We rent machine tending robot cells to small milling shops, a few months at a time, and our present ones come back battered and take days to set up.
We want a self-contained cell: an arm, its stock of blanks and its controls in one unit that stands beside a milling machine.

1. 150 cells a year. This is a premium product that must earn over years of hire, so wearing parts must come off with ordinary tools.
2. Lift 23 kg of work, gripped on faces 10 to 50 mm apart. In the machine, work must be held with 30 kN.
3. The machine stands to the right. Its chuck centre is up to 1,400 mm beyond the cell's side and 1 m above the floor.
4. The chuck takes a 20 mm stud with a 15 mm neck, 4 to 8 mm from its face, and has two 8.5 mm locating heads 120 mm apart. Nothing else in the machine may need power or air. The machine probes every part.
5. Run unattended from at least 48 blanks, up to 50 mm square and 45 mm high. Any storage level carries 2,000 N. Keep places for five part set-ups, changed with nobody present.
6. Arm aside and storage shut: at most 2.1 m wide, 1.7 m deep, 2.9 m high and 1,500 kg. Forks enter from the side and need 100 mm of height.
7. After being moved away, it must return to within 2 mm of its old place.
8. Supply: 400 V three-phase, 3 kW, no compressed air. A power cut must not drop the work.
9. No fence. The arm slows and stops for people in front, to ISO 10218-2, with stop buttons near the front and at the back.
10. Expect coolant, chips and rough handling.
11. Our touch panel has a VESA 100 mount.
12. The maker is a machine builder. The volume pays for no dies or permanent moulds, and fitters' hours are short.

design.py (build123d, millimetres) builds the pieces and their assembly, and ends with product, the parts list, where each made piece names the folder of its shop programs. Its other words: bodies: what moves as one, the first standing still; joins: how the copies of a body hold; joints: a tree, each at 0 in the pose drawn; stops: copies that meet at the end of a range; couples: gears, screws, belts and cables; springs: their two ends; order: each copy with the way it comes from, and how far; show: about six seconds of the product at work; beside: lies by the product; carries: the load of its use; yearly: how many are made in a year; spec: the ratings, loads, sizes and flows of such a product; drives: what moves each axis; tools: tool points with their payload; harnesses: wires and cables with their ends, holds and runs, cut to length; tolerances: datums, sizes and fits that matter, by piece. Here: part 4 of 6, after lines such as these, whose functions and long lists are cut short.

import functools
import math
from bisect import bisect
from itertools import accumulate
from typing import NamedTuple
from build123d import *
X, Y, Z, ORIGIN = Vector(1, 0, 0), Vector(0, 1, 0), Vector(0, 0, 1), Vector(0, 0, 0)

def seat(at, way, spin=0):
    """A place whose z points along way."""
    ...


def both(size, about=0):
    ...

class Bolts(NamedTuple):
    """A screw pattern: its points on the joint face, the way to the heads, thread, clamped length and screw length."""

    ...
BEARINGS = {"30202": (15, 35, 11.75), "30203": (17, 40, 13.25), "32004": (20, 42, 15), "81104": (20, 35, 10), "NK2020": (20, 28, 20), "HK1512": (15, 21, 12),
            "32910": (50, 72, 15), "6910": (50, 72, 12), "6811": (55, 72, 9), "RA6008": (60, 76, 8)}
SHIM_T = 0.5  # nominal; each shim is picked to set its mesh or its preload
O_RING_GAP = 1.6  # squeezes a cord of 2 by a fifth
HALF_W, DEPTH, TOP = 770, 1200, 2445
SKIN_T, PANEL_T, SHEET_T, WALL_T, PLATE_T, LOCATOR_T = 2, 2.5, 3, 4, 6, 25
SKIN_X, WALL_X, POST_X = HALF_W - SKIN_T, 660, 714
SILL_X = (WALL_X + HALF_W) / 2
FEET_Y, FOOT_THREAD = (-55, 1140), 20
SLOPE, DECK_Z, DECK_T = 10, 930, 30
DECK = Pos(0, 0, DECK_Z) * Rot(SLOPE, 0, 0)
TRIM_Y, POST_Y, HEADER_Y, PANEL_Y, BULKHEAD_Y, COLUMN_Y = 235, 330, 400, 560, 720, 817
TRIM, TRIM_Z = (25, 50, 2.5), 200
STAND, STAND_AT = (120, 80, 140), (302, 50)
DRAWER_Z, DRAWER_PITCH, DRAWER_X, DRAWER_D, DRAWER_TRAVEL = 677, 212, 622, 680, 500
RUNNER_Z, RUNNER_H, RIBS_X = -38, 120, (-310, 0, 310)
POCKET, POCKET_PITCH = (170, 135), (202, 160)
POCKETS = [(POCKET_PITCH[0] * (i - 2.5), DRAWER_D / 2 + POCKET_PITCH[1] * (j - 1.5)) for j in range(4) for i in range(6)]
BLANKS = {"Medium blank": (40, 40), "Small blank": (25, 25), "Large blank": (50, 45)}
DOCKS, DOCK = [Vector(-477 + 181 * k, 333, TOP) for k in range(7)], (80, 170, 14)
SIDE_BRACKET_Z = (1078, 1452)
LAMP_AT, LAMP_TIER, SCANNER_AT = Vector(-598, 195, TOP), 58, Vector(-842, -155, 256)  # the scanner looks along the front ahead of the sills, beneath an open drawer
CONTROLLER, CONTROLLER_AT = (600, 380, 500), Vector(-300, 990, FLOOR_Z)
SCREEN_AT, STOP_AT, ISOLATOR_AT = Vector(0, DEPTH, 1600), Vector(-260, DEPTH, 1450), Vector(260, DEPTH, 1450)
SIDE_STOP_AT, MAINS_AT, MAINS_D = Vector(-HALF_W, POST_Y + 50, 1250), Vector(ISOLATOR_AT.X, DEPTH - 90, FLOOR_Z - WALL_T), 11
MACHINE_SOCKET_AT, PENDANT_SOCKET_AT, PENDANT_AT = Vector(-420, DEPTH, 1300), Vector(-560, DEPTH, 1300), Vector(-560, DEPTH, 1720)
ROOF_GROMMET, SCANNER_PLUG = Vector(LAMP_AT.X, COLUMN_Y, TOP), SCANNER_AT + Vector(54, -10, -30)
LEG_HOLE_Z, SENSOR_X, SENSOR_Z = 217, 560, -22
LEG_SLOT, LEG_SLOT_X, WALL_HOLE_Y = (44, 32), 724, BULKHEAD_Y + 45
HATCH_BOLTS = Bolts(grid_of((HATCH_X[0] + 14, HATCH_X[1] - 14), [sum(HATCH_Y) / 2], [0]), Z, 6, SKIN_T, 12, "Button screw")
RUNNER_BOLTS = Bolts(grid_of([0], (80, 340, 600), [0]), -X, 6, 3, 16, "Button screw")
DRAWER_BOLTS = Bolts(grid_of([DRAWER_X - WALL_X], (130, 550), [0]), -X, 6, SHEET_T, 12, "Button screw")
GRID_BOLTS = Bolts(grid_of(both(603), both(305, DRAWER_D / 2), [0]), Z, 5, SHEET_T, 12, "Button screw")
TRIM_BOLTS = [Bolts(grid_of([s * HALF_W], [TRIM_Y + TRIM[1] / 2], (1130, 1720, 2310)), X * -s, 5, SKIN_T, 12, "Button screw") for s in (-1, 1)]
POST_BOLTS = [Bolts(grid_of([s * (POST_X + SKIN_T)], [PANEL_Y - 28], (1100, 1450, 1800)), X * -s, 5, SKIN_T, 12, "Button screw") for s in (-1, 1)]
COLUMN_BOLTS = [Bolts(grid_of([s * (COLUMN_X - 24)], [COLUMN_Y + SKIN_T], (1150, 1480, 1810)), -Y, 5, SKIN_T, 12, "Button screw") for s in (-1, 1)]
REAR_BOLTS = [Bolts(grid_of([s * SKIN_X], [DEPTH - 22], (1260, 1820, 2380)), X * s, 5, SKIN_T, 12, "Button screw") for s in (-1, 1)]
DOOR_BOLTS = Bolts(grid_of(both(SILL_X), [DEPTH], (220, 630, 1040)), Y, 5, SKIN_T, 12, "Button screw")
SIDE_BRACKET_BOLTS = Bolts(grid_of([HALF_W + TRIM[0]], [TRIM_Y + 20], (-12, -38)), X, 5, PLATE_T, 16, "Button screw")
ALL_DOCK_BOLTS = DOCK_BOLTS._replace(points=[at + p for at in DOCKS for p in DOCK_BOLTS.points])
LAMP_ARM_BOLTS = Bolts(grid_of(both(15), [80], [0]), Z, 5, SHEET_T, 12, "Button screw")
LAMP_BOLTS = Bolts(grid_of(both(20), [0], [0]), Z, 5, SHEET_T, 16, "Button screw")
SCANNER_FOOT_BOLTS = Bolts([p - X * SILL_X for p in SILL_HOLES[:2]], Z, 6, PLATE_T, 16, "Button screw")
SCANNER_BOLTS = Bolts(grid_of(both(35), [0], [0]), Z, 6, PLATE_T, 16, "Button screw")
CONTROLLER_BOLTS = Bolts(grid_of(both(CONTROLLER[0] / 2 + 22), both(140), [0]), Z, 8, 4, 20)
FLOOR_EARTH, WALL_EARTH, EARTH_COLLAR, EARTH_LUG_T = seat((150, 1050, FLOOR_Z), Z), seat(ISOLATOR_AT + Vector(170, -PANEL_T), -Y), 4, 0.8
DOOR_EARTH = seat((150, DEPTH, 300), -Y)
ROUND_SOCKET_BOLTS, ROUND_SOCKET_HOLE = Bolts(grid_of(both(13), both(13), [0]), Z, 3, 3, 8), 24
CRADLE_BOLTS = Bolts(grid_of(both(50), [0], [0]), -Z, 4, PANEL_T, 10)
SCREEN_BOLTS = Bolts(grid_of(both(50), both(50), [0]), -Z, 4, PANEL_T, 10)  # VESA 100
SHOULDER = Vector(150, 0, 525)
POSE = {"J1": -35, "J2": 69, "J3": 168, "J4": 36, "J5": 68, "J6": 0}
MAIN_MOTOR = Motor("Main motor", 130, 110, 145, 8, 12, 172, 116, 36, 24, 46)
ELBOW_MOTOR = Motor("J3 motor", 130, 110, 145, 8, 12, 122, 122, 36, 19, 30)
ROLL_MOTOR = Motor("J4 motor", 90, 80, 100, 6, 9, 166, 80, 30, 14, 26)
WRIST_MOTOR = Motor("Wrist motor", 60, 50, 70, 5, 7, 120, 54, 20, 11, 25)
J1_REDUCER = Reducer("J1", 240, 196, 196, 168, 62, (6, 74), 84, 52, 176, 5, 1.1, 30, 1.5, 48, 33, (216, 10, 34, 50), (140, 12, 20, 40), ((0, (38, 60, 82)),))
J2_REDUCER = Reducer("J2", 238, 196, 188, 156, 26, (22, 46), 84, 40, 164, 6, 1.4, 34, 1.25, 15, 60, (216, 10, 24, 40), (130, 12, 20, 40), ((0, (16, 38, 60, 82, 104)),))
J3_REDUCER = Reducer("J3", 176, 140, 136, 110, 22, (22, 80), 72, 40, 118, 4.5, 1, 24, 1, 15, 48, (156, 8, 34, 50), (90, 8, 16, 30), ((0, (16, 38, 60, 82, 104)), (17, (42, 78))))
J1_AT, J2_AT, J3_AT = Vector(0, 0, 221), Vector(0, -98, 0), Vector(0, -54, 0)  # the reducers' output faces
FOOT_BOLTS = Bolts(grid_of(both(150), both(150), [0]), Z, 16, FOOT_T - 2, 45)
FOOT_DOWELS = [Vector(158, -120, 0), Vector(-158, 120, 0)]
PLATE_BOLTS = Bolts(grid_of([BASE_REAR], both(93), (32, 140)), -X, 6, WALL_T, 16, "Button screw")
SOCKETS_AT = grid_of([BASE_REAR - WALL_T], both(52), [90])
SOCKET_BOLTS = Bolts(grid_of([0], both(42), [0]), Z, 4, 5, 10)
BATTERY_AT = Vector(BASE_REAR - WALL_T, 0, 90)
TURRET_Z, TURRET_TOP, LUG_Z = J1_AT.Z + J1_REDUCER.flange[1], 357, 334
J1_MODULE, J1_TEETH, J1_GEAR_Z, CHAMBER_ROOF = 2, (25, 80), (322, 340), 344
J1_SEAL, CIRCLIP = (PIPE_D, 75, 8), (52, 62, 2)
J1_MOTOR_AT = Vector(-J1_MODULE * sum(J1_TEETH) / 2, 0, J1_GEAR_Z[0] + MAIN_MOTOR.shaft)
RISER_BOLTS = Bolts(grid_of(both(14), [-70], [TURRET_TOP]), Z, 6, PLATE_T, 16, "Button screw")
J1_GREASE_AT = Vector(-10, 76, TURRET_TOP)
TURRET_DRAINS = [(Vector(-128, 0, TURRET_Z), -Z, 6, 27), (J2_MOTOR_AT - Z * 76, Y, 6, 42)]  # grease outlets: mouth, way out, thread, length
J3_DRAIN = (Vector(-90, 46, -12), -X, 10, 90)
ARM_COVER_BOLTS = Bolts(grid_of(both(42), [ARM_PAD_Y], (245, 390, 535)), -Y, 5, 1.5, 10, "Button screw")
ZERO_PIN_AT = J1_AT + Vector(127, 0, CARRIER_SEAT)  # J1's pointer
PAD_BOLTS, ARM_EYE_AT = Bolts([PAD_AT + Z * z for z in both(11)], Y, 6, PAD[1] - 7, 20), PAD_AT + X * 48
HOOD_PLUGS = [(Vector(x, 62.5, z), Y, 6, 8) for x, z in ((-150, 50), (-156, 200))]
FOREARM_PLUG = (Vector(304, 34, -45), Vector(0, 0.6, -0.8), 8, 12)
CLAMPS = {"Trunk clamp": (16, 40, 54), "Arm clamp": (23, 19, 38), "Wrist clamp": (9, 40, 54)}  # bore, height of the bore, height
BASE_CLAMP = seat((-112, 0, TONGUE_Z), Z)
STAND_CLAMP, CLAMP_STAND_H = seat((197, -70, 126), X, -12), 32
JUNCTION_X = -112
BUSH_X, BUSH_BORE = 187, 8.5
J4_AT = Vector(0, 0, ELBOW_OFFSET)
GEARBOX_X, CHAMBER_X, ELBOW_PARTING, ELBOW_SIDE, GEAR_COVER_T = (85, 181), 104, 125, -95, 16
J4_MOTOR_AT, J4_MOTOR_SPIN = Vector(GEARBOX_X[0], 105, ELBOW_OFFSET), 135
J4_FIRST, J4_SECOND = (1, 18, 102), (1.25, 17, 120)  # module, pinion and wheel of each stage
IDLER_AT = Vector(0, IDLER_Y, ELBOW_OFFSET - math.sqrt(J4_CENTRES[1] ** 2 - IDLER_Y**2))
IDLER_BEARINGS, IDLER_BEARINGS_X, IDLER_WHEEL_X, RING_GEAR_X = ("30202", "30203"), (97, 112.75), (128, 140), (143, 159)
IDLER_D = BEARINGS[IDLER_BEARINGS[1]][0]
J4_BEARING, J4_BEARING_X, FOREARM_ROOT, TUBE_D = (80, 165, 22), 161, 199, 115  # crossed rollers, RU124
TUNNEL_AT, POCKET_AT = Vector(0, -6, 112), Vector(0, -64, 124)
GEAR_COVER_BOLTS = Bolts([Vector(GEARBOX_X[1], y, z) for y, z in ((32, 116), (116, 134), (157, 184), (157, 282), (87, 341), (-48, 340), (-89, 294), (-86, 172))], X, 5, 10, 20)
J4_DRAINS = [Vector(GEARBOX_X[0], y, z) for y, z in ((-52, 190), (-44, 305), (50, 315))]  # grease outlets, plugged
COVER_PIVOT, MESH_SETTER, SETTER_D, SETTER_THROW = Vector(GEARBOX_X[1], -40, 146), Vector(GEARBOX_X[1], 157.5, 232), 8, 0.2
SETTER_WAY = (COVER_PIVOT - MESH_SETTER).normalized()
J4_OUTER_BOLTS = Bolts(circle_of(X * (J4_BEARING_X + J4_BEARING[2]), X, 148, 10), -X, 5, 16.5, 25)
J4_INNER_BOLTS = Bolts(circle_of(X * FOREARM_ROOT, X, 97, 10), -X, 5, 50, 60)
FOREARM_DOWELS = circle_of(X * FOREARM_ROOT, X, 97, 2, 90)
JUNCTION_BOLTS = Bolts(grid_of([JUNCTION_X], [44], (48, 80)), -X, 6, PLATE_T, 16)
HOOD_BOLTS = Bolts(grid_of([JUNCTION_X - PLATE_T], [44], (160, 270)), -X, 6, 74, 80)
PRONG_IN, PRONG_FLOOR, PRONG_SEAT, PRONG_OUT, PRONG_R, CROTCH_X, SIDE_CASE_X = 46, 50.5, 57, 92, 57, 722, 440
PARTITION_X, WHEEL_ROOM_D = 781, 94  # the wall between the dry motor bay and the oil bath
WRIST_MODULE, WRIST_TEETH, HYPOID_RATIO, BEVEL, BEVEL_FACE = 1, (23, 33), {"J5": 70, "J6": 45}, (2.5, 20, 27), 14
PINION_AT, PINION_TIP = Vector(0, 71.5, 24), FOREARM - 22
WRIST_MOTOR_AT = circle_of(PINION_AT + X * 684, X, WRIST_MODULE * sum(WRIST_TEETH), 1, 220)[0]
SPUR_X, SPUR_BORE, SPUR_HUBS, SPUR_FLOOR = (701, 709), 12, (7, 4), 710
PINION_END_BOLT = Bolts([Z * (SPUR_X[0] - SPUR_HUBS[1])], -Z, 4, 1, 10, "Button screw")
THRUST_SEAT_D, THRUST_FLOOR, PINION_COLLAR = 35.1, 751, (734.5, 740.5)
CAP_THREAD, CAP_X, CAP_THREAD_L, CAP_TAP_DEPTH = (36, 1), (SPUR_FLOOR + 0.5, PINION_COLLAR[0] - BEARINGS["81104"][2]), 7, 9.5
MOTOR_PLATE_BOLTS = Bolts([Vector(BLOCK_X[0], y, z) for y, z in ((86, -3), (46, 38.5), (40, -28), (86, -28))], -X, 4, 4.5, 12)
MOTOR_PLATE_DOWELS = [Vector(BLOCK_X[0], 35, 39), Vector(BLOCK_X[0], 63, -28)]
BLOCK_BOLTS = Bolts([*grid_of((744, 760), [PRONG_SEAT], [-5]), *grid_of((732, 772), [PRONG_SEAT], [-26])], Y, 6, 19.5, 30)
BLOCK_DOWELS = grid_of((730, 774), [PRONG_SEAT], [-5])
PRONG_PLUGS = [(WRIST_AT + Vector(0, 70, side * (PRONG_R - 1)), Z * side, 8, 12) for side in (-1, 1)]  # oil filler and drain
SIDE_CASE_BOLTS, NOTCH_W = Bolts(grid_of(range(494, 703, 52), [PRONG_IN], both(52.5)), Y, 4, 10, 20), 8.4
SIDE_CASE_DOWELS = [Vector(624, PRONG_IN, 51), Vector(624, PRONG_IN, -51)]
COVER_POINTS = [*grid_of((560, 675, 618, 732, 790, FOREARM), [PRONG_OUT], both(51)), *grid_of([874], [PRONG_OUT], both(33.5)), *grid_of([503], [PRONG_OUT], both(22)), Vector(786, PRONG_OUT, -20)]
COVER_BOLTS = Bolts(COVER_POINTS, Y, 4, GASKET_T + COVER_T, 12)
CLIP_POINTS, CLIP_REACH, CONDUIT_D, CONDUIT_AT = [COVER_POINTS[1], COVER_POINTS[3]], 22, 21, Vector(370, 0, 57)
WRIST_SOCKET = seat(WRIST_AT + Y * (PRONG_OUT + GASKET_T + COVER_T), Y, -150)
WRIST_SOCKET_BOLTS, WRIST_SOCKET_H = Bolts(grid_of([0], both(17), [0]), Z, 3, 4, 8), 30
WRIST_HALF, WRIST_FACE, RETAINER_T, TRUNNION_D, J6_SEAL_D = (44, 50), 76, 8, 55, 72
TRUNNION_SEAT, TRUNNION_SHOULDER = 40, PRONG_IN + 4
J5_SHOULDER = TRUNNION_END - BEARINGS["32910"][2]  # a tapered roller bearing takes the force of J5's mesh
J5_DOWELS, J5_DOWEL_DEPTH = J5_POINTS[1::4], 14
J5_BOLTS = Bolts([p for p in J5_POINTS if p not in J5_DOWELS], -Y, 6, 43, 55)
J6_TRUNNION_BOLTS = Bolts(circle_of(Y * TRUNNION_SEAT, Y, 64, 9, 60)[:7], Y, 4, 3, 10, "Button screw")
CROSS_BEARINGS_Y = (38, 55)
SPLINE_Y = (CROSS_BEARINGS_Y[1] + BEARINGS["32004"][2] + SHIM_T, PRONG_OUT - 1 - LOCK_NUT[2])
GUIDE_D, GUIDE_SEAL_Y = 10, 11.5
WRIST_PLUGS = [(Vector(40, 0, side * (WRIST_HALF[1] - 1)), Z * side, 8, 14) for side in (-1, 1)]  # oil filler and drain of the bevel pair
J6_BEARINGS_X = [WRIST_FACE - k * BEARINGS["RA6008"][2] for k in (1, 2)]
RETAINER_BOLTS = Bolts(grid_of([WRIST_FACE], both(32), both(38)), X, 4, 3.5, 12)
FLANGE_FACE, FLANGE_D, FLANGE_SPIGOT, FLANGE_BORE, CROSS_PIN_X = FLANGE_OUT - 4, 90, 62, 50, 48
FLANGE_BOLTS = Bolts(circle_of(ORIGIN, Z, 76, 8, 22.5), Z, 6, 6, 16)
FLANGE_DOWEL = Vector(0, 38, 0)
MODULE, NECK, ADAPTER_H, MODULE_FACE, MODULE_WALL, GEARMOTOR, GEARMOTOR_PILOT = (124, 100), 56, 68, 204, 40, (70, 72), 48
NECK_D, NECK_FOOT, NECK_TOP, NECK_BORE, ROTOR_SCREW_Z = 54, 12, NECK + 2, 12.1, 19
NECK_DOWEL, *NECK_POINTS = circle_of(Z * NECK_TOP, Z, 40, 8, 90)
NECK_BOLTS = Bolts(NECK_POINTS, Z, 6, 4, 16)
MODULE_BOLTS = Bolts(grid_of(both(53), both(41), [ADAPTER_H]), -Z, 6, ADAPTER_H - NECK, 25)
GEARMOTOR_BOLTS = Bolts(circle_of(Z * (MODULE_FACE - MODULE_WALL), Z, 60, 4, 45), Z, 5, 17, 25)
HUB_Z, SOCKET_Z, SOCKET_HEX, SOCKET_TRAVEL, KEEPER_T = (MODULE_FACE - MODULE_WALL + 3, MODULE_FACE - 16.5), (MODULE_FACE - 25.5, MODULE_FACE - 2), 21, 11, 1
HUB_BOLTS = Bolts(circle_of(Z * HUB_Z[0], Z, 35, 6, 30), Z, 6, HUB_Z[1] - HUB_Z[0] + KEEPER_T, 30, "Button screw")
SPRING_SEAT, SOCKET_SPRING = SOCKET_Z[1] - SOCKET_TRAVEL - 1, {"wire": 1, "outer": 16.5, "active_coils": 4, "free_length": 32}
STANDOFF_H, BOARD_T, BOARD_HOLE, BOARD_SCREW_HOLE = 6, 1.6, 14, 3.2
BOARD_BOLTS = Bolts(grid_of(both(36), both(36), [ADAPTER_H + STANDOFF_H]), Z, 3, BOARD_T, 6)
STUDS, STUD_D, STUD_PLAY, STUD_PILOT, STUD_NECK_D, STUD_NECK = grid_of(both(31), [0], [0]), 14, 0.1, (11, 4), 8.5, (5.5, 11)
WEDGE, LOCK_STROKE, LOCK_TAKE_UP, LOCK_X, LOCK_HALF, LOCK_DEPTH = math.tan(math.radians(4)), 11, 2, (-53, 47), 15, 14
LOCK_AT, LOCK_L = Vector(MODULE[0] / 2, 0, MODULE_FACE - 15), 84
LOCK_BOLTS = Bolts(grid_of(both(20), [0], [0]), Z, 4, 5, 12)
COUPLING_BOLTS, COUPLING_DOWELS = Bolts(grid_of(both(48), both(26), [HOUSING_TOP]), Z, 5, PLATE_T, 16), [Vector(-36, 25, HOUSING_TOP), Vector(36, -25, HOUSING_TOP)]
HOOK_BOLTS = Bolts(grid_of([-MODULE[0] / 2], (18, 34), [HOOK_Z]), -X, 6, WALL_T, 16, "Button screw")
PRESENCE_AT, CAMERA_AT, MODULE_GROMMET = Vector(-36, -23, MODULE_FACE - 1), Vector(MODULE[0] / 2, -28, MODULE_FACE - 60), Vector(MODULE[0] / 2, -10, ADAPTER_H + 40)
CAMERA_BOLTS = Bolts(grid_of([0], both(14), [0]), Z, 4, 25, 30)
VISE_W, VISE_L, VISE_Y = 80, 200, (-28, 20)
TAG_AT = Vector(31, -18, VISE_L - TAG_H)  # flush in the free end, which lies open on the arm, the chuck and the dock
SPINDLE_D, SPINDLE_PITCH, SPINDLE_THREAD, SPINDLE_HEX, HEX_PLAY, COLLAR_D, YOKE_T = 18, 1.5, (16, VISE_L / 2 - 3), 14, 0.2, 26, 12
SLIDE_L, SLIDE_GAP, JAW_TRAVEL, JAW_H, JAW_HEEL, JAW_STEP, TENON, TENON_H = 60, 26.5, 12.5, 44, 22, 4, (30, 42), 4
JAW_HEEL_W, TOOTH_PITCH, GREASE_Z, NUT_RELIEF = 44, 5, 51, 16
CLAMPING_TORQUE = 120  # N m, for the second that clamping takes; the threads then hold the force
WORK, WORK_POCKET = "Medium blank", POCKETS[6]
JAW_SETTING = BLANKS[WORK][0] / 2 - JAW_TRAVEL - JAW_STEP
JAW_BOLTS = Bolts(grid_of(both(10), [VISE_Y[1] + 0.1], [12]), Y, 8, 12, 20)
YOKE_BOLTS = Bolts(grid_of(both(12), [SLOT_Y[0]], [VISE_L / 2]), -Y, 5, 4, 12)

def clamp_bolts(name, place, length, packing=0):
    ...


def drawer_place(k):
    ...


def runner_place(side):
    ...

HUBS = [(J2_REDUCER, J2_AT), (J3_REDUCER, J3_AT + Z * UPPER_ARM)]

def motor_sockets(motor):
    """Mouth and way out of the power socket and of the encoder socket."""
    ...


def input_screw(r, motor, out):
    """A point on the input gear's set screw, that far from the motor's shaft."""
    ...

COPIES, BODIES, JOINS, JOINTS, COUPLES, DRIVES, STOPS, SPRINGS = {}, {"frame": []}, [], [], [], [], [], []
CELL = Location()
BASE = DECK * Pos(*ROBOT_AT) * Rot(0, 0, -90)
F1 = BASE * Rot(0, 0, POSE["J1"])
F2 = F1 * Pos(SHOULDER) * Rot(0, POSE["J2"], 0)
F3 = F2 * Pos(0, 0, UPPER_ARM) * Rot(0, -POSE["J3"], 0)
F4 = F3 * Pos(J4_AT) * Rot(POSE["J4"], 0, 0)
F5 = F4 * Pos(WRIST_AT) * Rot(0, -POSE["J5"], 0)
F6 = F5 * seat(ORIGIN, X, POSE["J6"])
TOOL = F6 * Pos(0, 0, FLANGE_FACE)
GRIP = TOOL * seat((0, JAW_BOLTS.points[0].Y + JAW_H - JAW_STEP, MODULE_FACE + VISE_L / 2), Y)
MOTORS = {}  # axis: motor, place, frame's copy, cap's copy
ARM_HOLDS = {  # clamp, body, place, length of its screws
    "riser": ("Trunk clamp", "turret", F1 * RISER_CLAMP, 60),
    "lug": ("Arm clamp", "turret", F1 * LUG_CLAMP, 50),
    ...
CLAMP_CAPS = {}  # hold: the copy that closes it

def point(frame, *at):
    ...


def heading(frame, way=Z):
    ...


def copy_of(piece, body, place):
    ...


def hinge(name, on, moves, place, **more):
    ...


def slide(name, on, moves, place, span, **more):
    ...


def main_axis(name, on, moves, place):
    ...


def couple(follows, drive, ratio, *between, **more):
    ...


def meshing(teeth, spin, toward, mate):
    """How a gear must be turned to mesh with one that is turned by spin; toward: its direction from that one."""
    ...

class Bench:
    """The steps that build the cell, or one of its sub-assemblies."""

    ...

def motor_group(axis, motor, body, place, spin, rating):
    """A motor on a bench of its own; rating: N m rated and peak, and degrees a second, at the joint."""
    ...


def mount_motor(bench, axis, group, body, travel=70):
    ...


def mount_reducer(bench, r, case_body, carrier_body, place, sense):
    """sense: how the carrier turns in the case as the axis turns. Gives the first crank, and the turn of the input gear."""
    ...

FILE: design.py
def direct_drive(bench, r, motor, case_body, carrier_body, place, motor_spin, rating):
    """J2 and J3: the motor stands on the reducer's axis."""
    crank, spin = mount_reducer(bench, r, case_body, carrier_body, place, 1)
    group = motor_group(r.name, motor, case_body, place * Pos(0, 0, r.length + 12 + motor.shaft) * Rot(0, 0, motor_spin), spin - motor_spin, rating)
    gear = group.put(f"{r.name} input gear", f"{r.name} rotor", place * Rot(0, 0, spin), -Z)
    group.put("Set screw M5x6", f"{r.name} rotor", place * Rot(0, 0, spin) * seat(input_screw(r, motor, 6), -X), Z, 10)
    couple(f"{r.name} rotor", f"{r.name} crank 1", -r.ratio / r.pins, gear, crank, unit=True)
    mount_motor(bench, r.name, group, case_body)


def build_cabinet(cell):
    """The carcass is MAG welded and powder coated; then its rivet nuts are set."""
    pan = cell.put("Floor pan", "frame", CELL)
    cell.put("Earth stud", "frame", FLOOR_EARTH, weld=pan)
    walls = [cell.put(f"{side} wall", "frame", CELL, weld=pan) for side in ("Left", "Right")]
    sills = [cell.put("Sill", "frame", Pos(s * SILL_X, 0), X * s, 120, weld=wall) for s, wall in zip((-1, 1), walls)]
    bulkhead = cell.put("Bulkhead", "frame", CELL, Z, 1000, weld=[pan, *walls])
    deck = cell.put("Deck", "frame", DECK, weld=[*walls, bulkhead])
    stand = cell.put("Stand", "frame", DECK * Pos(*STAND_AT), weld=deck)
    skins, posts = [], []
    for s, side, wall, sill in zip((-1, 1), ("Left", "Right"), walls, sills):
        skins.append(cell.put("Side skin" if s > 0 else "Left skin", "frame", Pos(min(s * HALF_W, s * SKIN_X), 0), X * s, weld=[wall, sill]))
        ledge = cell.put("Ledge", "frame", DECK * Pos(min(s * SKIN_X, s * (WALL_X + WALL_T)), 0, -DECK_T), weld=[wall, skins[-1]])
        posts.append(cell.put(f"{side} post", "frame", CELL, weld=[ledge, skins[-1]]))
    column = cell.put("Column", "frame", CELL, weld=deck)
    header = cell.put("Header", "frame", CELL, Z, 600, weld=posts)
    roof = cell.put("Roof", "frame", CELL, weld=[*skins, header, column])
    for s, wall in zip((-1, 1), walls):
        cell.rivet_nuts(DOOR_BOLTS._replace(points=[p for p in DOOR_BOLTS.points if p.X * s > 0]), WALL_T, wall)
        for k in range(3):
            cell.rivet_nuts(RUNNER_BOLTS, WALL_T, wall, frame=drawer_place(k) * runner_place(s))
    cell.rivet_nuts(CONTROLLER_BOLTS, WALL_T, pan, frame=Pos(CONTROLLER_AT))
    cell.rivet_nuts(ALL_DOCK_BOLTS, SHEET_T, roof)
    cell.rivet_nuts(LAMP_ARM_BOLTS, SHEET_T, roof, frame=Pos(LAMP_AT))
    cell.put("Wall grommet", "frame", seat((-WALL_X, WALL_HOLE_Y, LEG_HOLE_Z), X), snap=walls[0])
    cell.put("Leg grommet", "frame", seat((-LEG_SLOT_X, 0, LEG_HOLE_Z), -Y), snap=walls[0])
    for x in both(SILL_X):
        for piece, y in zip(("Levelling foot", "Anchor foot"), FEET_Y):
            cell.put(piece, "frame", Pos(x, y), -Z, 30)
        cell.put("Floor locator", "frame", Pos(x, FEET_Y[0]), -Y)
    cell.put("Hatch", "frame", DECK)
    cell.screws(HATCH_BOLTS, "frame", DECK)
    cell.put("Stand cap", "frame", DECK * Pos(*STAND_AT, STAND[2]), press=stand)
    cell.put("Side stop contacts", "frame", seat(SIDE_STOP_AT, -X), X, 300)
    cell.put("Stop knob", "frame", seat(SIDE_STOP_AT, -X))

def build_drawers(cell):
    for k, (blank, pockets) in enumerate(zip(BLANKS, (POCKETS, POCKETS[:6], POCKETS[3:6]))):
        body, place, side = f"drawer {k + 1}", drawer_place(k), BLANKS[blank][0]
        runners = [place * runner_place(s) for s in (-1, 1)]
        for runner in runners:
            members = cell.step([copy_of("Runner rail", "frame", runner), copy_of("Runner slide", body, runner)], heading(runner, -X), 60)
            cell.screws(RUNNER_BOLTS, "frame", runner, Vector(heading(runner, -X)) * 50, -Y * DRAWER_D)
        tray = Bench(f"tray {k + 1}")
        drawer = tray.put("Drawer", body, place)
        for x in RIBS_X:
            tray.put("Drawer rib", body, place * Pos(x, 0), -Z, weld=drawer)
        tray.rivet_nuts(GRID_BOLTS, SHEET_T, drawer, body, place)
        tray.put("Grid", body, place)
        tray.screws(GRID_BOLTS, body, place)
        tray.row(blank, body, [place * Pos(x + (POCKET[0] - side) / 2 - 8, y - (POCKET[1] - side) / 2 + 8) for x, y in pockets if (x, y) != WORK_POCKET], rests=drawer)
        cell.add(tray, CELL, -Y, DRAWER_D + 20)
        for runner in runners:
            cell.screws(DRAWER_BOLTS, body, runner, -Z * 30, -Y * DRAWER_D)
        cell.put("Drawer sensor", "frame", place * seat((SENSOR_X, DRAWER_D + 2, SENSOR_Z), -Y), -Z)
        cell.put("Sensor nut", "frame", place * seat((SENSOR_X, BULKHEAD_Y + SHEET_T, SENSOR_Z), Y), Z, 30)
        slide(body, "frame", body, runners[1] * seat(ORIGIN, -Y), [0, DRAWER_TRAVEL], holds_by=members)  # the detents hold it at its two ends only
        STOPS.extend({"joint": body, "at": end, "between": members} for end in (0, DRAWER_TRAVEL))


def build_base(robot):
    turret = robot.put("Turret", "turret", F1)
    for port in TURRET_DRAINS:
        robot.plug(port, "turret", F1)
    r, turn = J1_REDUCER, meshing(J1_REDUCER.planet, 0, (-1, 0), J1_REDUCER.sun) - J1_REDUCER.ratio * POSE["J1"]
    wheel = Bench("centre gear unit")
    gear = wheel.put("J1 centre gear", "J1 centre gear", F1 * Rot(0, 0, turn))
    for k in range(2):
        wheel.bearing("6811", F1 * Pos(0, 0, J1_GEAR_Z[0] + k * BEARINGS["6811"][2]), Z, ("frame", "Cable pipe-1"), ("J1 centre gear", gear))
    robot.add(wheel, F1, -Z, 60)
    crank, _ = mount_reducer(robot, r, "turret", "frame", F1 * Pos(J1_AT), -1)
    foot = Bench("base unit")
    base = foot.put("Base", "frame", BASE)
    foot.put("Cable pipe", "frame", BASE, press=base)
    foot.dowels(6, 16, [ZERO_PIN_AT], Z, "frame", BASE, base)
    foot.o_ring(70, "frame", BASE * Pos(J1_AT - Z * O_RING_GAP))
    robot.add(foot, BASE, -Z, 160)  # a sleeve through the turret's open top backs the inner rings while the pipe is pressed in
    robot.screws(r.carrier_bolts(J1_AT), "frame", BASE)
    robot.put("Circlip", "frame", BASE * Pos(0, 0, J1_GEAR_Z[1]), Z, 30, snap="Cable pipe-1")
    robot.put("Lip seal 55x75x8", "turret", F1 * Pos(0, 0, TURRET_TOP - J1_SEAL[2]), Z, 30, press=turret)
    robot.put("Grease nipple", "turret", F1 * Pos(J1_GREASE_AT), Z, 10)
    robot.put("Riser bracket", "turret", F1)
    robot.screws(RISER_BOLTS, "turret", F1)
    spin = meshing(J1_TEETH[1], turn, (-1, 0), J1_TEETH[0])
    group = motor_group("J1", MAIN_MOTOR, "turret", F1 * seat(J1_MOTOR_AT, Z, 90), spin - 90, (980, 2450, 180))
    at = F1 * seat(X * J1_MOTOR_AT.X, Z, spin)
    pinion = group.put("J1 pinion", "J1 rotor", at, -Z)
    group.put("Set screw M6x8", "J1 rotor", at * seat((-MAIN_MOTOR.shaft_d / 2 - 8, 0, J1_GEAR_Z[1] + 11), -X), Z, 12)
    mount_motor(robot, "J1", group, "turret")
    main_axis("J1", "frame", "turret", BASE * Pos(J1_AT))
    hinge("J1 centre gear", "turret", "J1 centre gear", F1 * Pos(0, 0, J1_GEAR_Z[0]))
    couple("J1 centre gear", "J1 crank 1", -r.ratio / r.pins, gear, crank, unit=True)
    couple("J1 rotor", "J1 centre gear", -J1_TEETH[1] / J1_TEETH[0], pinion, gear)


def build_upper_arm(robot):
    direct_drive(robot, J2_REDUCER, MAIN_MOTOR, "turret", "upper arm", F1 * seat(SHOULDER + J2_AT, Y), 180, (1600, 4000, 180))
    arm = Bench("upper arm unit")
    arm.put("Upper arm", "upper arm", F2)
    arm.row("Grease nipple", "upper arm", [F2 * seat(at - Y * r.carrier_screws[2], -Y) for r, at in HUBS])
    for _, at in HUBS:
        arm.o_ring(35, "upper arm", F2 * seat(at - Y * O_RING_GAP, Y))
    arm.put("Stop pad", "upper arm", F2, Y)
    arm.screws(PAD_BOLTS, "upper arm", F2)
    robot.add(arm, F2, -Y, 40)
    robot.screws_on_washers(J2_REDUCER.carrier_bolts(J2_AT, Y), "upper arm", F2)
    main_axis("J2", "turret", "upper arm", F2 * seat(J2_AT, Y))


def build_elbow(robot):
    elbow = Bench("elbow unit")
    housing = elbow.put("Elbow housing", "elbow", F3)
    direct_drive(elbow, J3_REDUCER, ELBOW_MOTOR, "elbow", "upper arm", F3 * seat(J3_AT, Y), 0, (600, 1500, 200))
    offset = IDLER_AT - J4_AT
    spin = meshing(J4_SECOND[2], POSE["J4"], (offset.Y, offset.Z), J4_SECOND[1])
    at = F3 * seat(IDLER_AT, X, spin)
    for name, x, way in zip(IDLER_BEARINGS, IDLER_BEARINGS_X, (-Z, Z)):  # back to back, drawn together by the end screw
        elbow.bearing(name, at * Pos(0, 0, x), way, ("J4 idler", "Idler shaft-1"), ("elbow", housing))
    idler = Bench("idler unit")
    shaft = idler.put("Idler shaft", "J4 idler", at)
    idler.put("Key 5x5x12", "J4 idler", at * Pos(IDLER_D / 2 - 3, 0, IDLER_WHEEL_X[0] - 2), X)
    wheel = idler.put("Idler wheel", "J4 idler", at, -Z, press=shaft)
    elbow.add(idler, at, Z, 100)
    elbow.put("End washer", "J4 idler", at * seat(Z * IDLER_BEARINGS_X[0], -Z), Z, 20)
    elbow.screws(Bolts([Z * IDLER_BEARINGS_X[0]], -Z, 6, 1.6, 12), "J4 idler", at)
    elbow.put("Sealing cap", "elbow", F3 * seat(IDLER_AT + X * GEARBOX_X[0], -X), press=housing)
    hinge("J4 idler", "elbow", "J4 idler", at * Pos(0, 0, IDLER_BEARINGS_X[1]))
    offset = J4_MOTOR_AT - IDLER_AT
    spin = meshing(J4_FIRST[2], spin, (offset.Y, offset.Z), J4_FIRST[1])
    group = motor_group("J4", ROLL_MOTOR, "elbow", F3 * seat(J4_MOTOR_AT, -X, J4_MOTOR_SPIN), -J4_MOTOR_SPIN - spin, (145, 400, 350))
    at = F3 * seat(J4_MOTOR_AT - X * J4_MOTOR_AT.X, X, spin)
    pinion = group.put("J4 pinion", "J4 rotor", at)
    group.put("Set screw M5x6", "J4 rotor", at * seat((-ROLL_MOTOR.shaft_d / 2 - 6, 0, GEARBOX_X[0] + 17), -X), Z, 10)
    mount_motor(elbow, "J4", group, "elbow")
    couple("J4 idler", "J4", -J4_SECOND[2] / J4_SECOND[1], shaft, "J4 wheel-1")
    couple("J4 rotor", "J4 idler", J4_FIRST[2] / J4_FIRST[1], pinion, wheel)
    elbow.put("Lip seal 55x72x8", "elbow", F3 * seat(J4_AT + X * (GEARBOX_X[0] + 8), -X), press=housing)
    elbow.row("Set screw M6x8", "elbow", [F3 * seat(at, -X) for at in J4_DRAINS], 12)
    elbow.plug(J3_DRAIN, "elbow", F3)
    elbow.put("Junction plate", "elbow", F3, -X)
    elbow.screws(JUNCTION_BOLTS, "elbow", F3)
    robot.add(elbow, F3, Y, 40)
    robot.screws_on_washers(J3_REDUCER.carrier_bolts(HUBS[1][1], Y), "upper arm", F2)
    main_axis("J3", "upper arm", "elbow", F3 * seat(J3_AT, -Y))


def build_wrist_drive(fore, axis, side, prong, rating):
    """Motor, spur pair and hypoid pinion are set on the bench. The unit goes into the prong from its open side, slides up to the partition, and is pinned there."""
    unit, body, offset = Bench(f"{axis} drive unit"), f"{axis} pinion shaft", WRIST_MOTOR_AT - PINION_AT
    carrier, at = unit.put("Pinion block", "forearm", side), side * seat(PINION_AT, X)
    unit.put("Needle bearing NK2020", "forearm", at * Pos(0, 0, PARTITION_X - O_RING_GAP - BEARINGS["NK2020"][2]), press=carrier)
    unit.put("Shim ring 25x35", "forearm", at * Pos(0, 0, THRUST_FLOOR - SHIM_T), -Z, 70)
    spindle = Bench(f"{axis} pinion unit")
    shaft = spindle.put(f"{axis} hypoid pinion", body, at)
    for x, way in zip(PINION_COLLAR, (-Z, Z)):  # J5's thrust is 5.2 kN at its rating and 11.6 kN at its peak
        spindle.bearing("81104", at * seat(Z * x, way), Z, (body, shaft), ("forearm",), 80)
    unit.add(spindle, at, -Z, 130)
    plug = Bench(f"{axis} cap unit")
    cap = plug.put("Bearing cap", "forearm", at)
    plug.put("Needle bearing HK1512", "forearm", at * Pos(0, 0, CAP_X[0] + 1), -Z, press=cap)
    unit.add(plug, at, -Z, 40)
    unit.put("Key 4x4x10", body, at * Pos(SPUR_BORE / 2 - 2.5, 0, SPUR_X[1] - 11), X, 4, Vector(heading(at, -Z)) * 20)
    wheel = unit.put("Wrist wheel", body, at, -Z)
    unit.put("Wheel washer", body, at * seat(PINION_END_BOLT.points[0], -Z), Z, 20)
    unit.screws(PINION_END_BOLT, body, at)
    unit.dowels(4, 12, MOTOR_PLATE_DOWELS, -X, "forearm", side, carrier)
    unit.put("Motor plate", "forearm", side, -X)
    unit.screws(MOTOR_PLATE_BOLTS, "forearm", side)
    spin = meshing(WRIST_TEETH[1], 0, (offset.Y, offset.Z), WRIST_TEETH[0])
    group = motor_group(axis, WRIST_MOTOR, "forearm", side * seat(WRIST_MOTOR_AT, -X), -spin, rating)
    on_shaft = side * seat(WRIST_MOTOR_AT - X * WRIST_MOTOR_AT.X, X, spin)
    pinion = group.put("Wrist pinion", f"{axis} rotor", on_shaft)
    group.put("Set screw M4x4", f"{axis} rotor", on_shaft * seat((-WRIST_MOTOR.shaft_d / 2 - 4, 0, SPUR_X[0] - SPUR_HUBS[0] / 2), -X), Z, 8)
    mount_motor(unit, axis, group, "forearm")
    unit.o_ring(30, "forearm", at * Pos(0, 0, PARTITION_X - O_RING_GAP))
    fore.add(unit, side, -X, PINION_TIP - PARTITION_X + 0.5, Vector(heading(side, Y)) * 90)
    fore.row("Dowel 8x40", "forearm", [side * seat((p.X, PRONG_IN + 0.5, p.Z), Y) for p in BLOCK_DOWELS], 50, press=prong)
    fore.screws(BLOCK_BOLTS, "forearm", side)
    for port in PRONG_PLUGS:
        fore.plug(port, "forearm", side)
    hinge(body, "forearm", body, at * Pos(0, 0, CAP_X[0]))
    couple(f"{axis} rotor", body, WRIST_TEETH[1] / WRIST_TEETH[0], pinion, wheel)
    return shaft


def build_wrist():
    wrist, nose = Bench("wrist unit"), F5 * seat(ORIGIN, X)
    left, right = F5 * seat(ORIGIN, -Y), F5 * seat(ORIGIN, Y)
    housing = wrist.put("Wrist housing", "wrist", F5)
    holder = wrist.put("Slip ring holder", "wrist", nose, Z, 120, glue=housing)
    halves = wrist.step([copy_of("Slip ring stator", "wrist", nose), copy_of("Slip ring rotor", "tool", F6)], heading(nose), 60)
    JOINS.append([halves[0], holder, "glue"])
    wrist.put("Lip seal 10x14x3", "wrist", right * seat(Z * (GUIDE_SEAL_Y + 3), -Z), -Z, press=holder)
    cross = Bench("cross shaft unit")
    trunnion = cross.put("J6 trunnion", "wrist", right)
    for y, way in zip(CROSS_BEARINGS_Y, (-Z, Z)):
        cross.bearing("32004", right * Pos(0, 0, y), way, ("J6 cross shaft", "Bevel pinion-1"), ("wrist", trunnion))
    shaft = right * Rot(0, 0, 180 / BEVEL[1])
    cross.put("Shim ring 20x28", "J6 cross shaft", right * Pos(0, 0, CROSS_BEARINGS_Y[0] - SHIM_T), -Z)
    pinion = cross.put("Bevel pinion", "J6 cross shaft", shaft, -Z)
    wrist.add(cross, right, Z, 40)
    wrist.screws(J6_TRUNNION_BOLTS, "wrist", F5)
    output = Bench("flange unit")
    flange = output.put("Flange", "tool", F6)
    lid = Bench("retainer unit")
    retainer = lid.put("Retainer", "wrist", F5)
    lid.put("Lip seal 65x72x4", "wrist", nose * Pos(0, 0, WRIST_FACE + RETAINER_T - 4), press=retainer)
    output.add(lid, F6, -Z, 60)
    for x in J6_BEARINGS_X:
        output.bearing("RA6008", nose * Pos(0, 0, x), -Z, ("tool", flange), ("wrist",), 50)
    wheel = output.put("Bevel wheel", "tool", F6, -Z, press=flange)
    for way in (X, -X):
        output.dowels(5, 8, [Z * CROSS_PIN_X + way * 30], way, "tool", F6, flange)
    wrist.add(output, F6, Z, 100)
    wrist.screws(RETAINER_BOLTS, "wrist", F5)
    wrist.put("Lip seal 28x50x7", "tool", F6 * Pos(0, 0, 36), Z, 90, press=flange)
    wrist.row("Dowel 8x50", "wrist", [F5 * seat(p + Y * J5_DOWEL_DEPTH, -Y) for p in J5_DOWELS], press=housing)
    wrist.put("J5 trunnion", "wrist", left)
    for port in WRIST_PLUGS:
        wrist.plug(port, "wrist", F5)
    main_axis("J5", "forearm", "wrist", left)
    main_axis("J6", "wrist", "tool", nose * Pos(0, 0, WRIST_FACE))
    hinge("J6 cross shaft", "wrist", "J6 cross shaft", right * Pos(0, 0, PRONG_IN))
    couple("J6 cross shaft", "J6", -BEVEL[2] / BEVEL[1], pinion, wheel, unit=True)
    return wrist, left, shaft


def build_forearm(robot):
    main_axis("J4", "elbow", "forearm", F4 * seat(X * J4_BEARING_X, X))
    fore, along, other = Bench("forearm unit"), F4 * seat(ORIGIN, X), F4 * Rot(180, 0, 0)
    forearm = fore.put("Forearm", "forearm", F4)
    wrist, left, right = build_wrist()
    fore.bearing("32910", left * Pos(0, 0, J5_SHOULDER), -Z, ("wrist", "J5 trunnion-1"), ("forearm", forearm))
    fore.put("Lip seal 55x72x4", "forearm", left * seat(Z * J5_SHOULDER, -Z), Z, 40, press=forearm)
    fore.add(wrist, F4, Y, 40)
    prong = Bench("side case unit")
    case = prong.put("Side case", "forearm", F4)
    prong.put("Bearing shim", "forearm", right, -Z, 40)
    prong.bearing("6910", right * Pos(0, 0, TRUNNION_SHOULDER), -Z, ("wrist", "J6 trunnion-1"), ("forearm", case))
    prong.put("Lip seal 55x72x4", "forearm", right * seat(Z * TRUNNION_SHOULDER, -Z), Z, 40, press=case)
    fore.dowels(4, 12, SIDE_CASE_DOWELS, Y, "forearm", F4, forearm)
    fore.add(prong, F4, Y, 60)
    fore.screws(SIDE_CASE_BOLTS, "forearm", F4)
    shaft = build_wrist_drive(fore, "J5", other, forearm, (133, 300, 350))
    fore.put("J5 shim", "wrist", left)
    wheel = fore.put("J5 hypoid wheel", "wrist", left)
    fore.screws(J5_BOLTS, "wrist", F5)
    couple("J5 pinion shaft", "J5", HYPOID_RATIO["J5"], shaft, wheel, unit=True)
    shaft = build_wrist_drive(fore, "J6", F4, case, (105, 200, 400))
    DRIVES[-1]["with"] = "J5"
    fore.put("Shim ring 20x28", "J6 cross shaft", right * Pos(0, 0, SPLINE_Y[0] - SHIM_T))
    wheel = fore.put("J6 hypoid wheel", "J6 cross shaft", right)
    fore.put("Lock nut", "J6 cross shaft", right * Pos(0, 0, SPLINE_Y[1]), Z, 20)
    couple("J6 pinion shaft", "J6 cross shaft", HYPOID_RATIO["J6"], shaft, wheel, unit=True)  # it also turns with J5, which the controller makes up for
    fore.put("Forearm grommet", "forearm", F4 * Pos(CONDUIT_AT), snap=forearm)

    lid = Bench("J4 bearing unit")
    cover = lid.put("Gear cover", "elbow", F3)
    race = seat(X * J4_BEARING_X, X)
    lid.step([copy_of("J4 bearing inner", "forearm", F4 * race), copy_of("J4 bearing outer", "elbow", F3 * Pos(J4_AT) * race)], heading(along, -Z), 30)
    lid.screws(J4_OUTER_BOLTS, "elbow", F3 * Pos(J4_AT))
    lid.put("Lip seal 115x130x12", "elbow", along * Pos(0, 0, GEARBOX_X[1] + GEAR_COVER_T - 12), press=cover)
    hub = lid.put("Forearm hub", "forearm", along)
    lid.dowels(6, 16, FOREARM_DOWELS, X, "forearm", F4, hub)
    fore.add(lid, along, -Z, 30)
    fore.put("Cable bush", "forearm", along * Pos(0, 0, BUSH_X - 10), -Z, press=hub)  # closed round the forearm's harness
    gear = Bench("J4 wheel unit")
    wheel = gear.put("J4 wheel", "forearm", along)
    gear.put("Forearm pipe", "forearm", along, -Z, press=wheel)
    fore.add(gear, along, -Z, 30)
    fore.screws(J4_INNER_BOLTS, "forearm", F4)
    robot.dowels(6, 16, [COVER_PIVOT], X, "elbow", F3, "Elbow housing-1")
    robot.add(fore, along, Z, 110)
    robot.put("Eccentric pin", "elbow", F3 * Plane(MESH_SETTER, x_dir=SETTER_WAY, z_dir=X).location, Z, 30, glue="Elbow housing-1")  # turned until the mesh has 0.02 of play
    robot.screws_from_beside(GEAR_COVER_BOLTS, "elbow", F3)
    robot.put("Grease nipple", "elbow", F3 * seat(J4_AT + Vector(GEARBOX_X[1] + GEAR_COVER_T, 125), X), Z, 10)
    robot.put("Clamp stand", "elbow", F3 * STAND_CLAMP)


def close_clamp(bench, hold):
    name, body, place, length = ARM_HOLDS[hold]
    CLAMP_CAPS[hold] = bench.put(f"{name} cap", body, place, Z, 20)
    bench.screws(clamp_bolts(name, Location(), length), body, place)


def dress_arm(robot):
    """The harness is laid into the open clamps from the elbow downward, its crimped contacts first; they come out of the base's rear and go into their sockets there."""
    *outer, last = ARM_HOLDS
    for name, body, place, _ in map(ARM_HOLDS.get, outer):
        robot.put(f"{name} base", body, place, Z, 20)
    robot.put("Junction grommet", "elbow", F3 * seat(TUNNEL_AT + X * JUNCTION_X, X), Z, 20, snap="Junction plate-1")
    for hold in outer:
        close_clamp(robot, hold)
    panel = Bench("connector panel")
    plate = panel.put("Connector plate", "frame", BASE)
    panel.put("Clamp tongue", "frame", BASE, X, weld=plate)
    panel.put("Trunk clamp base", "frame", BASE * BASE_CLAMP, Z, 20)
    close_clamp(panel, last)
    for piece, at in zip(("Panel socket", "Panel socket", "Battery box"), (*SOCKETS_AT, BATTERY_AT)):
        panel.put(piece, "frame", BASE * seat(at, -X))
        panel.screws(SOCKET_BOLTS, "frame", BASE * seat(at, -X))
    robot.add(panel, BASE, -X, 150)
    robot.screws(PLATE_BOLTS, "frame", BASE)


def build_vise(name, place, bodies, gap):
    """bodies: those of the vise itself, of its spindle and of its two slides."""
    body, turning, *sliding = bodies
    vise, train, middle = Bench(name), Bench(f"{name} spindle unit"), place * Pos(0, 0, VISE_L / 2)
    ends = [middle * Rot(0, turn, 0) * Pos(0, 0, gap) for turn in (180, 0)]
    block_copy = vise.put("Vise body", body, place)
    spindle = train.put("Spindle", turning, middle)
    slides = [train.put(f"{hand} hand slide", carried, end, Z, 90) for hand, carried, end in zip(("Left", "Right"), sliding, ends)]
    train.put("Yoke", body, place, -Y, 30)
    vise.add(train, place, Z, VISE_L + 30)
    vise.screws(YOKE_BOLTS, body, place)
    jaws = []
    for carried, end in zip(sliding, ends):
        jaws.append(vise.put("Jaw", carried, end, Y))
        vise.screws(JAW_BOLTS, carried, end)
        vise.put("Grease nipple", carried, end * seat((0, JAW_BOLTS.points[0].Y + JAW_HEEL, GREASE_Z), Y), Z, 10)
    vise.row("Coupling stud", body, [place * seat(at, -Z) for at in STUDS])
    vise.put("Chuck stud", body, place * seat((0, VISE_Y[0], VISE_L / 2), -Y))
    vise.put("Data tag", body, place * Pos(TAG_AT), glue=block_copy)
    return vise, block_copy, spindle, slides, jaws


def build_tool(robot):
    robot.dowels(6, 16, [FLANGE_DOWEL], Z, "tool", TOOL, "Flange-1")
    neck = robot.put("Tool neck", "tool", TOOL)
    robot.screws(FLANGE_BOLTS, "tool", TOOL)
    robot.put("Set screw M6x8", "tool", TOOL * seat((0, -14, ROTOR_SCREW_Z), -Y), Z, 24)  # takes the slip ring's rotor along
    robot.dowels(6, 16, [NECK_DOWEL], Z, "tool", TOOL, neck)
    robot.put("Adapter", "tool", TOOL)
    robot.screws(NECK_BOLTS, "tool", TOOL)
    robot.row("Standoff", "tool", [TOOL * Pos(p - Z * STANDOFF_H) for p in BOARD_BOLTS.points])
    robot.put("Module board", "tool", TOOL * Pos(0, 0, ADAPTER_H + STANDOFF_H))
    robot.screws(BOARD_BOLTS, "tool", TOOL)
    module, lock = Bench("module"), TOOL * seat(LOCK_AT, X)
    housing = module.put("Module housing", "tool", TOOL)
    motor = module.step([copy_of("Gearmotor case", "tool", TOOL), copy_of("Gearmotor output", "vise drive", TOOL)], heading(TOOL, -Z), 120)
    module.screws(GEARMOTOR_BOLTS, "tool", TOOL)
    module.put("Drive hub", "vise drive", TOOL)
    spring = module.put("Socket spring", "vise drive", TOOL * Pos(0, 0, HUB_Z[0]))
    socket = module.put("Drive socket", "socket", TOOL)
    keeper = module.put("Socket keeper", "vise drive", TOOL)
    module.screws(HUB_BOLTS, "vise drive", TOOL)
    wedge = module.put("Lock slide", "lock slide", TOOL)
    actuator = module.step([copy_of("Lock actuator", "tool", lock), copy_of("Lock rod", "lock slide", lock)], heading(lock), 40)
    module.screws(LOCK_BOLTS, "tool", lock)
    module.dowels(5, 12, [p - Z for p in COUPLING_DOWELS], Z, "tool", TOOL, housing)
    module.put("Coupling plate", "tool", TOOL)
    module.screws(COUPLING_BOLTS, "tool", TOOL)
    module.put("Drawer hook", "tool", TOOL, -X)
    module.screws(HOOK_BOLTS, "tool", TOOL)
    module.put("Proximity sensor", "tool", TOOL * Pos(PRESENCE_AT))
    module.put("Camera", "tool", TOOL * seat(CAMERA_AT, X))
    module.screws(CAMERA_BOLTS, "tool", TOOL * seat(CAMERA_AT, X))
    module.put("Module grommet", "tool", TOOL * seat(MODULE_GROMMET, X), snap=housing)
    robot.add(module, TOOL, Z, 50)
    robot.screws_from_beside(MODULE_BOLTS, "tool", TOOL)
    place = TOOL * Pos(0, 0, MODULE_FACE)
    vise, _, spindle, slides, jaws = build_vise("coupled vise", place, ("tool", "vise drive", "near jaw", "far jaw"), SLIDE_GAP + JAW_SETTING)
    robot.add(vise, TOOL, Z, 30)
    robot.steps[-1]["aside"] = {copy: [LOCK_STROKE * v for v in heading(lock)] for copy in (wedge, actuator[1])}
    stroke = both(JAW_TRAVEL, -JAW_SETTING)
    shut, wide = (-360 * end / SPINDLE_PITCH for end in stroke)
    hinge("vise spindle", "tool", "vise drive", place, range=[wide, shut])
    for body, way, nut in zip(("near jaw", "far jaw"), (-1, 1), slides):
        slide(body, "tool", body, place * seat(Z * VISE_L / 2, Z * way), list(stroke))
        couple(body, "vise spindle", -SPINDLE_PITCH / 360, nut, spindle, left=way < 0)
    STOPS.append({"joint": "vise spindle", "at": shut, "between": jaws})
    robot.put(WORK, "work", GRIP)
    slide("workpiece", "tool", "work", GRIP, [0, 80], loose=True)  # it is free only while the jaws are open
    slide("vise lock", "tool", "lock slide", lock, [0, LOCK_STROKE])
    slide("socket", "vise drive", "socket", TOOL * seat(Z * HUB_Z[1], -Z), [0, SOCKET_Z[0] - HUB_Z[0]])
    STOPS.extend({"joint": "socket", "at": at, "between": [socket, stop]} for at, stop in ((0, keeper), (SOCKET_Z[0] - HUB_Z[0], motor[1])))
    SPRINGS.append({"copy": spring, "from": ["vise drive", point(TOOL, Z * HUB_Z[0])], "to": ["socket", point(TOOL, Z * SPRING_SEAT)]})
    DRIVES.append({"joint": "vise spindle", "by": motor, "rated": 38, "peak": CLAMPING_TORQUE, "speed": 360})
    DRIVES.append({"joint": "vise lock", "by": actuator, "rated": 1100, "peak": 1600, "speed": 6})


def close_arm(robot):
    robot.put("Arm cover", "upper arm", F2, -Y)
    robot.screws(ARM_COVER_BOLTS, "upper arm", F2)
    robot.put("Junction hood", "elbow", F3, -X, 90)
    robot.screws(HOOD_BOLTS, "elbow", F3)
    for port in HOOD_PLUGS:
        robot.plug(port, "elbow", F3)
    robot.plug(FOREARM_PLUG, "forearm", F4)
    for axis, side in (("J5", F4 * Rot(180, 0, 0)), ("J6", F4)):
        robot.put("Cover gasket", "forearm", side, Y)
        robot.put(f"{axis} cover", "forearm", side, Y)
        clips = CLIP_POINTS if axis == "J6" else []
        robot.screws(COVER_BOLTS._replace(points=[p for p in COVER_POINTS if p not in clips]), "forearm", side)
    robot.row("Conduit clip", "forearm", [F4 * seat(p + Y * COVER_BOLTS.grip, Y) for p in CLIP_POINTS])
    robot.screws(COVER_BOLTS._replace(points=CLIP_POINTS, grip=COVER_BOLTS.grip + 1), "forearm", F4)
    guide = robot.put("Wire guide", "forearm", F4 * WRIST_SOCKET, Z, 80)
    robot.put("Wire bush", "forearm", F4 * WRIST_SOCKET * Pos(0, 0, -7), Z, 20, press=guide)
    robot.put("Wrist socket", "forearm", F4 * WRIST_SOCKET)
    robot.screws(WRIST_SOCKET_BOLTS, "forearm", F4 * WRIST_SOCKET)
    robot.put("Socket cap", "forearm", F4 * WRIST_SOCKET * Pos(0, 0, WRIST_SOCKET_H), Z, 10)


def install_robot(cell):
    robot = Bench("robot")
    for stage in (build_base, build_upper_arm, build_elbow, build_forearm, dress_arm, close_arm, build_tool):
        stage(robot)
    cell.dowels(10, 30, FOOT_DOWELS, Z, "frame", BASE, "Deck-1")
    cell.add(robot, BASE, Z, STAND[2] + 20, -Y * DEPTH)
    for p in FOOT_BOLTS.points:
        cell.screws(FOOT_BOLTS._replace(points=[p]), "frame", BASE, X * p.Y / 2, -Y * DEPTH)


def build_panels(cell):
    for k, side in enumerate(("Left", "Right")):
        panel, trim = Bench(f"{side} panel with nuts"), Bench(f"{side} trim with nuts")
        sheet = panel.put(f"{side} panel", "frame", CELL)
        for bolts in (POST_BOLTS[k], COLUMN_BOLTS[k]):
            panel.rivet_nuts(bolts, PANEL_T, sheet)
        cell.add(panel, DECK, Y, 200, POST_BOLTS[k].way * 70, Y * 600)
        cell.screws(POST_BOLTS[k], "frame")
        cell.screws(COLUMN_BOLTS[k], "frame")
        tube = trim.put(f"{side} trim", "frame", CELL)
        trim.rivet_nuts(TRIM_BOLTS[k], TRIM[2], tube)
        for z in SIDE_BRACKET_Z if k else ():
            trim.rivet_nuts(SIDE_BRACKET_BOLTS, TRIM[2], tube, frame=Pos(0, 0, z))
        cell.add(trim, CELL, -TRIM_BOLTS[k].way, 60)
        cell.screws(TRIM_BOLTS[k], "frame")

def build_enclosure(cell):
    for z in SIDE_BRACKET_Z:
        cell.put("Side bracket", "frame", Pos(0, 0, z), X)
        cell.screws(SIDE_BRACKET_BOLTS, "frame", Pos(0, 0, z))
    docks = cell.row("Dock", "frame", [Pos(at) for at in DOCKS], 20)
    cell.screws(ALL_DOCK_BOLTS, "frame")
    for k in range(2):
        place = seat(DOCKS[k] + Vector(0, VISE_L / 2, DOCK[2] - VISE_Y[0]), -Y) * Rot(0, 180, 0) * Pos(0, 0, -VISE_L)
        vise, body, *_ = build_vise(f"parked vise {k + 1}", place, ["frame"] * 4, SLIDE_GAP)
        cell.add(vise, CELL, Z, 20)
        JOINS.append([body, docks[k], "rests"])
    lamp, at = Bench("lamp"), Pos(LAMP_AT)
    tiers = [copy_of(piece, "frame", at * Pos(0, 0, -22 - LAMP_TIER * k)) for k, piece in enumerate(("Lamp green tier", "Lamp clear tiers"))]
    lamp.step([copy_of("Lamp base", "frame", at), *tiers], None, 0)
    lamp.put("Lamp arm", "frame", at)
    lamp.screws(LAMP_BOLTS, "frame", at)
    cell.add(lamp, CELL, Z, 220)
    cell.screws(LAMP_ARM_BOLTS, "frame", at)
    cell.put("Roof grommet", "frame", Pos(ROOF_GROMMET), snap="Roof-1")
    cell.put("Scanner bracket", "frame", CELL)
    cell.screws(SCANNER_FOOT_BOLTS, "frame")
    cell.step([copy_of(f"Scanner {part}", "frame", Pos(SCANNER_AT)) for part in ("body", "window")], heading(CELL, -X), 130)
    cell.screws(SCANNER_BOLTS, "frame", Pos(SCANNER_AT))
    cell.put("Controller", "frame", Pos(CONTROLLER_AT), Y, 450)
    cell.screws(CONTROLLER_BOLTS, "frame", Pos(CONTROLLER_AT))
    cell.earth_nut(FLOOR_EARTH)
    cell.put("Mains gland", "frame", seat(MAINS_AT, -Z), Z, 20)
    cell.put("Gland nut", "frame", Pos(MAINS_AT + Z * WALL_T), Z, 20)
    desk = Bench("operator wall")
    wall = desk.put("Rear wall", "frame", CELL)
    desk.put("Tie bar", "frame", CELL, -Y, weld=wall)
    desk.put("Earth stud", "frame", WALL_EARTH, weld=wall)
    for bolts in REAR_BOLTS:
        desk.rivet_nuts(bolts, PANEL_T, wall)
    desk.put("Touchscreen", "frame", seat(SCREEN_AT, Y))
    desk.screws(SCREEN_BOLTS, "frame", seat(SCREEN_AT, Y))
    for name, at in (("Stop", STOP_AT), ("Isolator", ISOLATOR_AT)):
        desk.put(f"{name} knob", "frame", seat(at, Y))
        desk.put(f"{name} contacts", "frame", seat(at, Y), -Z)
    for piece, at, bolts in (("Panel socket", MACHINE_SOCKET_AT, SOCKET_BOLTS), ("Round socket", PENDANT_SOCKET_AT, ROUND_SOCKET_BOLTS), ("Pendant cradle", PENDANT_AT, CRADLE_BOLTS)):
        desk.put(piece, "frame", seat(at, Y))
        desk.screws(bolts, "frame", seat(at, Y))
    desk.earth_nut(WALL_EARTH)
    cell.add(desk, CELL, Y, 80)
    for bolts in REAR_BOLTS:
        cell.screws(bolts, "frame")
    door = Bench("door")
    sheet = door.put("Rear door", "frame", CELL)
    door.put("Earth stud", "frame", DOOR_EARTH, weld=sheet)
    door.earth_nut(DOOR_EARTH)
    cell.add(door, CELL, Y, 60)
    cell.screws(DOOR_BOLTS, "frame")
    cell.put("Teach pendant", "frame", seat(PENDANT_AT, Y), -Y, 140, rests="Pendant cradle-1")


def arm_to(angles, seconds, others=()):
    """A move to a taught position; others: the joints that go along with it."""
    return {"move": dict(zip(POSE, angles)) | dict(others), "seconds": seconds, "steady": bool(others)}


LINE = Bench()
for stage in (build_cabinet, build_drawers, build_panels, install_robot, build_enclosure):
    stage(LINE)

# ================================================================ wiring
# 400 V, three phases, 8 A: from the mains through the isolator, which trips at 16 A, to the controller. Carcass, rear wall and door are earthed at studs of their own, the arm by each motor's PE wire.
# 200 V from the controller's six amplifiers: J1 and J2 9 A, J3 5 A, J4 3.5 A, J5 and J6 2 A (thrice that for seconds), by the power cable and the arm's and the forearm's harness.
# 24 V, 20 A from the controller: the six brakes (0.8 A each, fuse 6.3 A, brake relay, beside the motor wires); the gripping module (3.6 A, limited to 8 A for seconds, slow fuse 6.3 A,
#   signal cable, both harnesses and slip ring); scanner, lamp, drawer sensors, touchscreen, pendant and the machine's interface, each by its own cable to the I/O board (fuse 3 A).
# 5 V from the controller: the six encoders, by the signal cable. 6 V from the battery box runs from encoder to encoder inside the arm, so that they keep their count when it is unplugged.
#   They are zeroed in a fixture that takes the dowels of foot and flange.
# The three stop buttons, the scanner, the pendant's enabling switch and the machine's stop circuit each open two channels of the safety board, which drops the amplifiers' contactor and the brakes.
# On the module board a MOSFET bridge drives the lock; its current, read at two shunts by amplifiers, and its encoder tell that the wedges have drawn home, and the arm waits for that. Gearmotor and camera hang on the bus.
HARNESSES = []
COLOURS = ["brown", "blue", "white", "black", "grey", "pink", "violet", "red"]
A_CODED = {"brown": 1, "white": 2, "blue": 3, "black": 4}  # the pins of M8 and M12 sensor plugs, IEC 60947-5-2
# The arm has loose, fine-stranded wires and thin screened pairs, which bear 800 degrees a metre: J1 twists the 260 on its axis by 650, J4 its 300 by 670.
MOTOR_WIRES = {"J1": (14, 9, "M23 6"), "J2": (14, 9, "M23 6"), "J3": (16, 5, "M23 6"), "J4": (18, 3.5, "M17 6"), "J5": (20, 2, "Mini-Fit 2x3"), "J6": (20, 2, "Mini-Fit 2x3")}  # AWG, amps, plug
PAIR_D = 2.4
POWER_NETS = {a: [*((f"{a} {phase}", amps) for phase in "UVW"), ("PE", 0), (f"{a} brake+", 0.8), (f"{a} brake-", 0.8)] for a, (_, amps, _) in MOTOR_WIRES.items()}
ENCODER_NETS = {a: [(f"{a} {net}", 0.1) for net in ("5V", "0V", "data+", "data-")] for a in MOTOR_WIRES}
TOOL_NETS = [("VM", 3.6), ("GND", 3.6), ("A", 0.05), ("B", 0.05)]
MAINS_NETS = [("L1", 8), ("L2", 8), ("L3", 8), ("PE", 0)]
CHANNELS = ("11", "12", "21", "22")
MACHINE_NETS = [(net, 0.1) for net in ("24V", "0V", "cycle start", "cycle finished", "door open", "spindle stopped", "chuck release", "chuck locked", "arm clear", "PE",
                                       *(f"{source} stop {pin}" for source in ("machine", "cell") for pin in CHANNELS))]
PENDANT_NETS = [(net, 0.4) for net in ("24V", "0V", "TX+", "TX-", "RX+", "RX-", *(f"{switch} {pin}" for switch in ("pendant stop", "enable") for pin in CHANNELS))]


def end(on, by, frame, at, out, **more):
    return {"on": on, "by": by, "at": point(frame, at), "out": heading(frame, out), **more}


def on_controller(by, at, out=X, **more):
    return end("Controller-1", by, Pos(CONTROLLER_AT), at, out, keyed="coded inserts and labels", **more)


def clamped(hold):
    name, _, place, _ = ARM_HOLDS[hold]
    return spot(place, Z * CLAMPS[name][1], X, by=CLAMP_CAPS[hold], after="@connector panel" if hold == "base" else CLAMP_CAPS[hold])


def spot(frame, at, along, **more):
    return {"at": point(frame, at), "along": heading(frame, along), **more}


def led(frame, *points):
    return [point(frame, p) for p in points]


def colour(net, k):
    return "green-yellow" if net == "PE" else COLOURS[k % len(COLOURS)]


def cable(kind, d, start, finish, nets, pins=(1, 1), colours=()):
    """pins: the first one at either end, or A_CODED where a core's colour gives its pin."""
    colours = colours or [colour(net, k) for k, (net, _) in enumerate(nets)]
    cores = [[net, *(str(pin[colours[k]] if pin is A_CODED else pin + k) for pin in pins), colours[k], amps] for k, (net, amps) in enumerate(nets)]
    return {"kind": f"{len(nets)}x{kind}", "d": d, "from": start, "to": finish, "cores": cores}


def wires(size, start, finish, nets, pins=(1, 1), shade=0):
    return [[net, f"{start}.{pins[0] + k}", f"{finish}.{pins[1] + k}", f"{size} {colour(net, shade + k)}", amps] for k, (net, amps) in enumerate(nets)]


def link(name, start, via, finish, kind, d, nets, after, cover=None, pins=(1, 1), colours=(), **holds):
    """One cable, or loose wires if d is 0, between two ends."""
    run = {"via": ["a", *via, "b"], **({"cover": cover} if cover else {})}
    cores = {"cables": [cable(kind, d, "a", "b", nets, pins, colours)]} if d else {"wires": wires(kind, "a", "b", nets)}
    HARNESSES.append({"name": name, "after": after, "ends": {"a": start, "b": finish}, "holds": holds, "runs": [run], **cores})


def signals(*names, amps=0.1):
    return [(name, amps) for name in names]


class Loom:
    """One of the arm's two harnesses."""

    def __init__(self, **ends):
        self.ends, self.wires, self.cables = ends, [], []

    def motor_plugs(self, axis):
        motor, place, frame, cap = MOTORS[axis]
        power, encoder = motor_sockets(motor)
        inside, more = motor is WRIST_MOTOR, {"keyed": "length and label", "row": heading(place, Y)}
        self.ends[f"{axis}M"] = end(cap if inside else frame, MOTOR_WIRES[axis][2], place, *power, **more)
        self.ends[f"{axis}P"] = end(cap, "Micro-Fit 2x3" if inside else "M12 8", place, *encoder, **more)

    def power(self, axis, start, finish, *pins):
        self.wires += wires(f"AWG{MOTOR_WIRES[axis][0]} PTFE flex 600 V", start, finish, POWER_NETS[axis][:4], pins)
        self.wires += wires("AWG20 PTFE flex 600 V", start, finish, POWER_NETS[axis][4:], [pin + 4 for pin in pins], 4)

    def bus(self, nets, start, finish, *pins):
        """Two supply wires and a screened data pair."""
        self.wires += wires(f"AWG{18 if nets is TOOL_NETS else 24} PTFE flex", start, finish, nets[:2], pins)
        self.cables.append(cable("0.14 screened robot cable", PAIR_D, start, finish, nets[2:], [pin + 2 for pin in pins]))

    def backup(self, *chain):
        """The battery's two wires run on from plug to plug: (end, first pin)."""
        for (start, a), (finish, b) in zip(chain, chain[1:]):
            self.wires += wires("AWG26 PTFE flex", start, finish, signals("6V", "6V return", amps=0.01), (a, b), 6)

    def lay(self, name, after, holds, runs):
        HARNESSES.append({"name": name, "after": after, "ends": self.ends, "holds": holds, "runs": runs, "wires": self.wires, "cables": self.cables})


def covered(cover, *runs):
    return [{"via": run, "cover": cover} for run in runs]
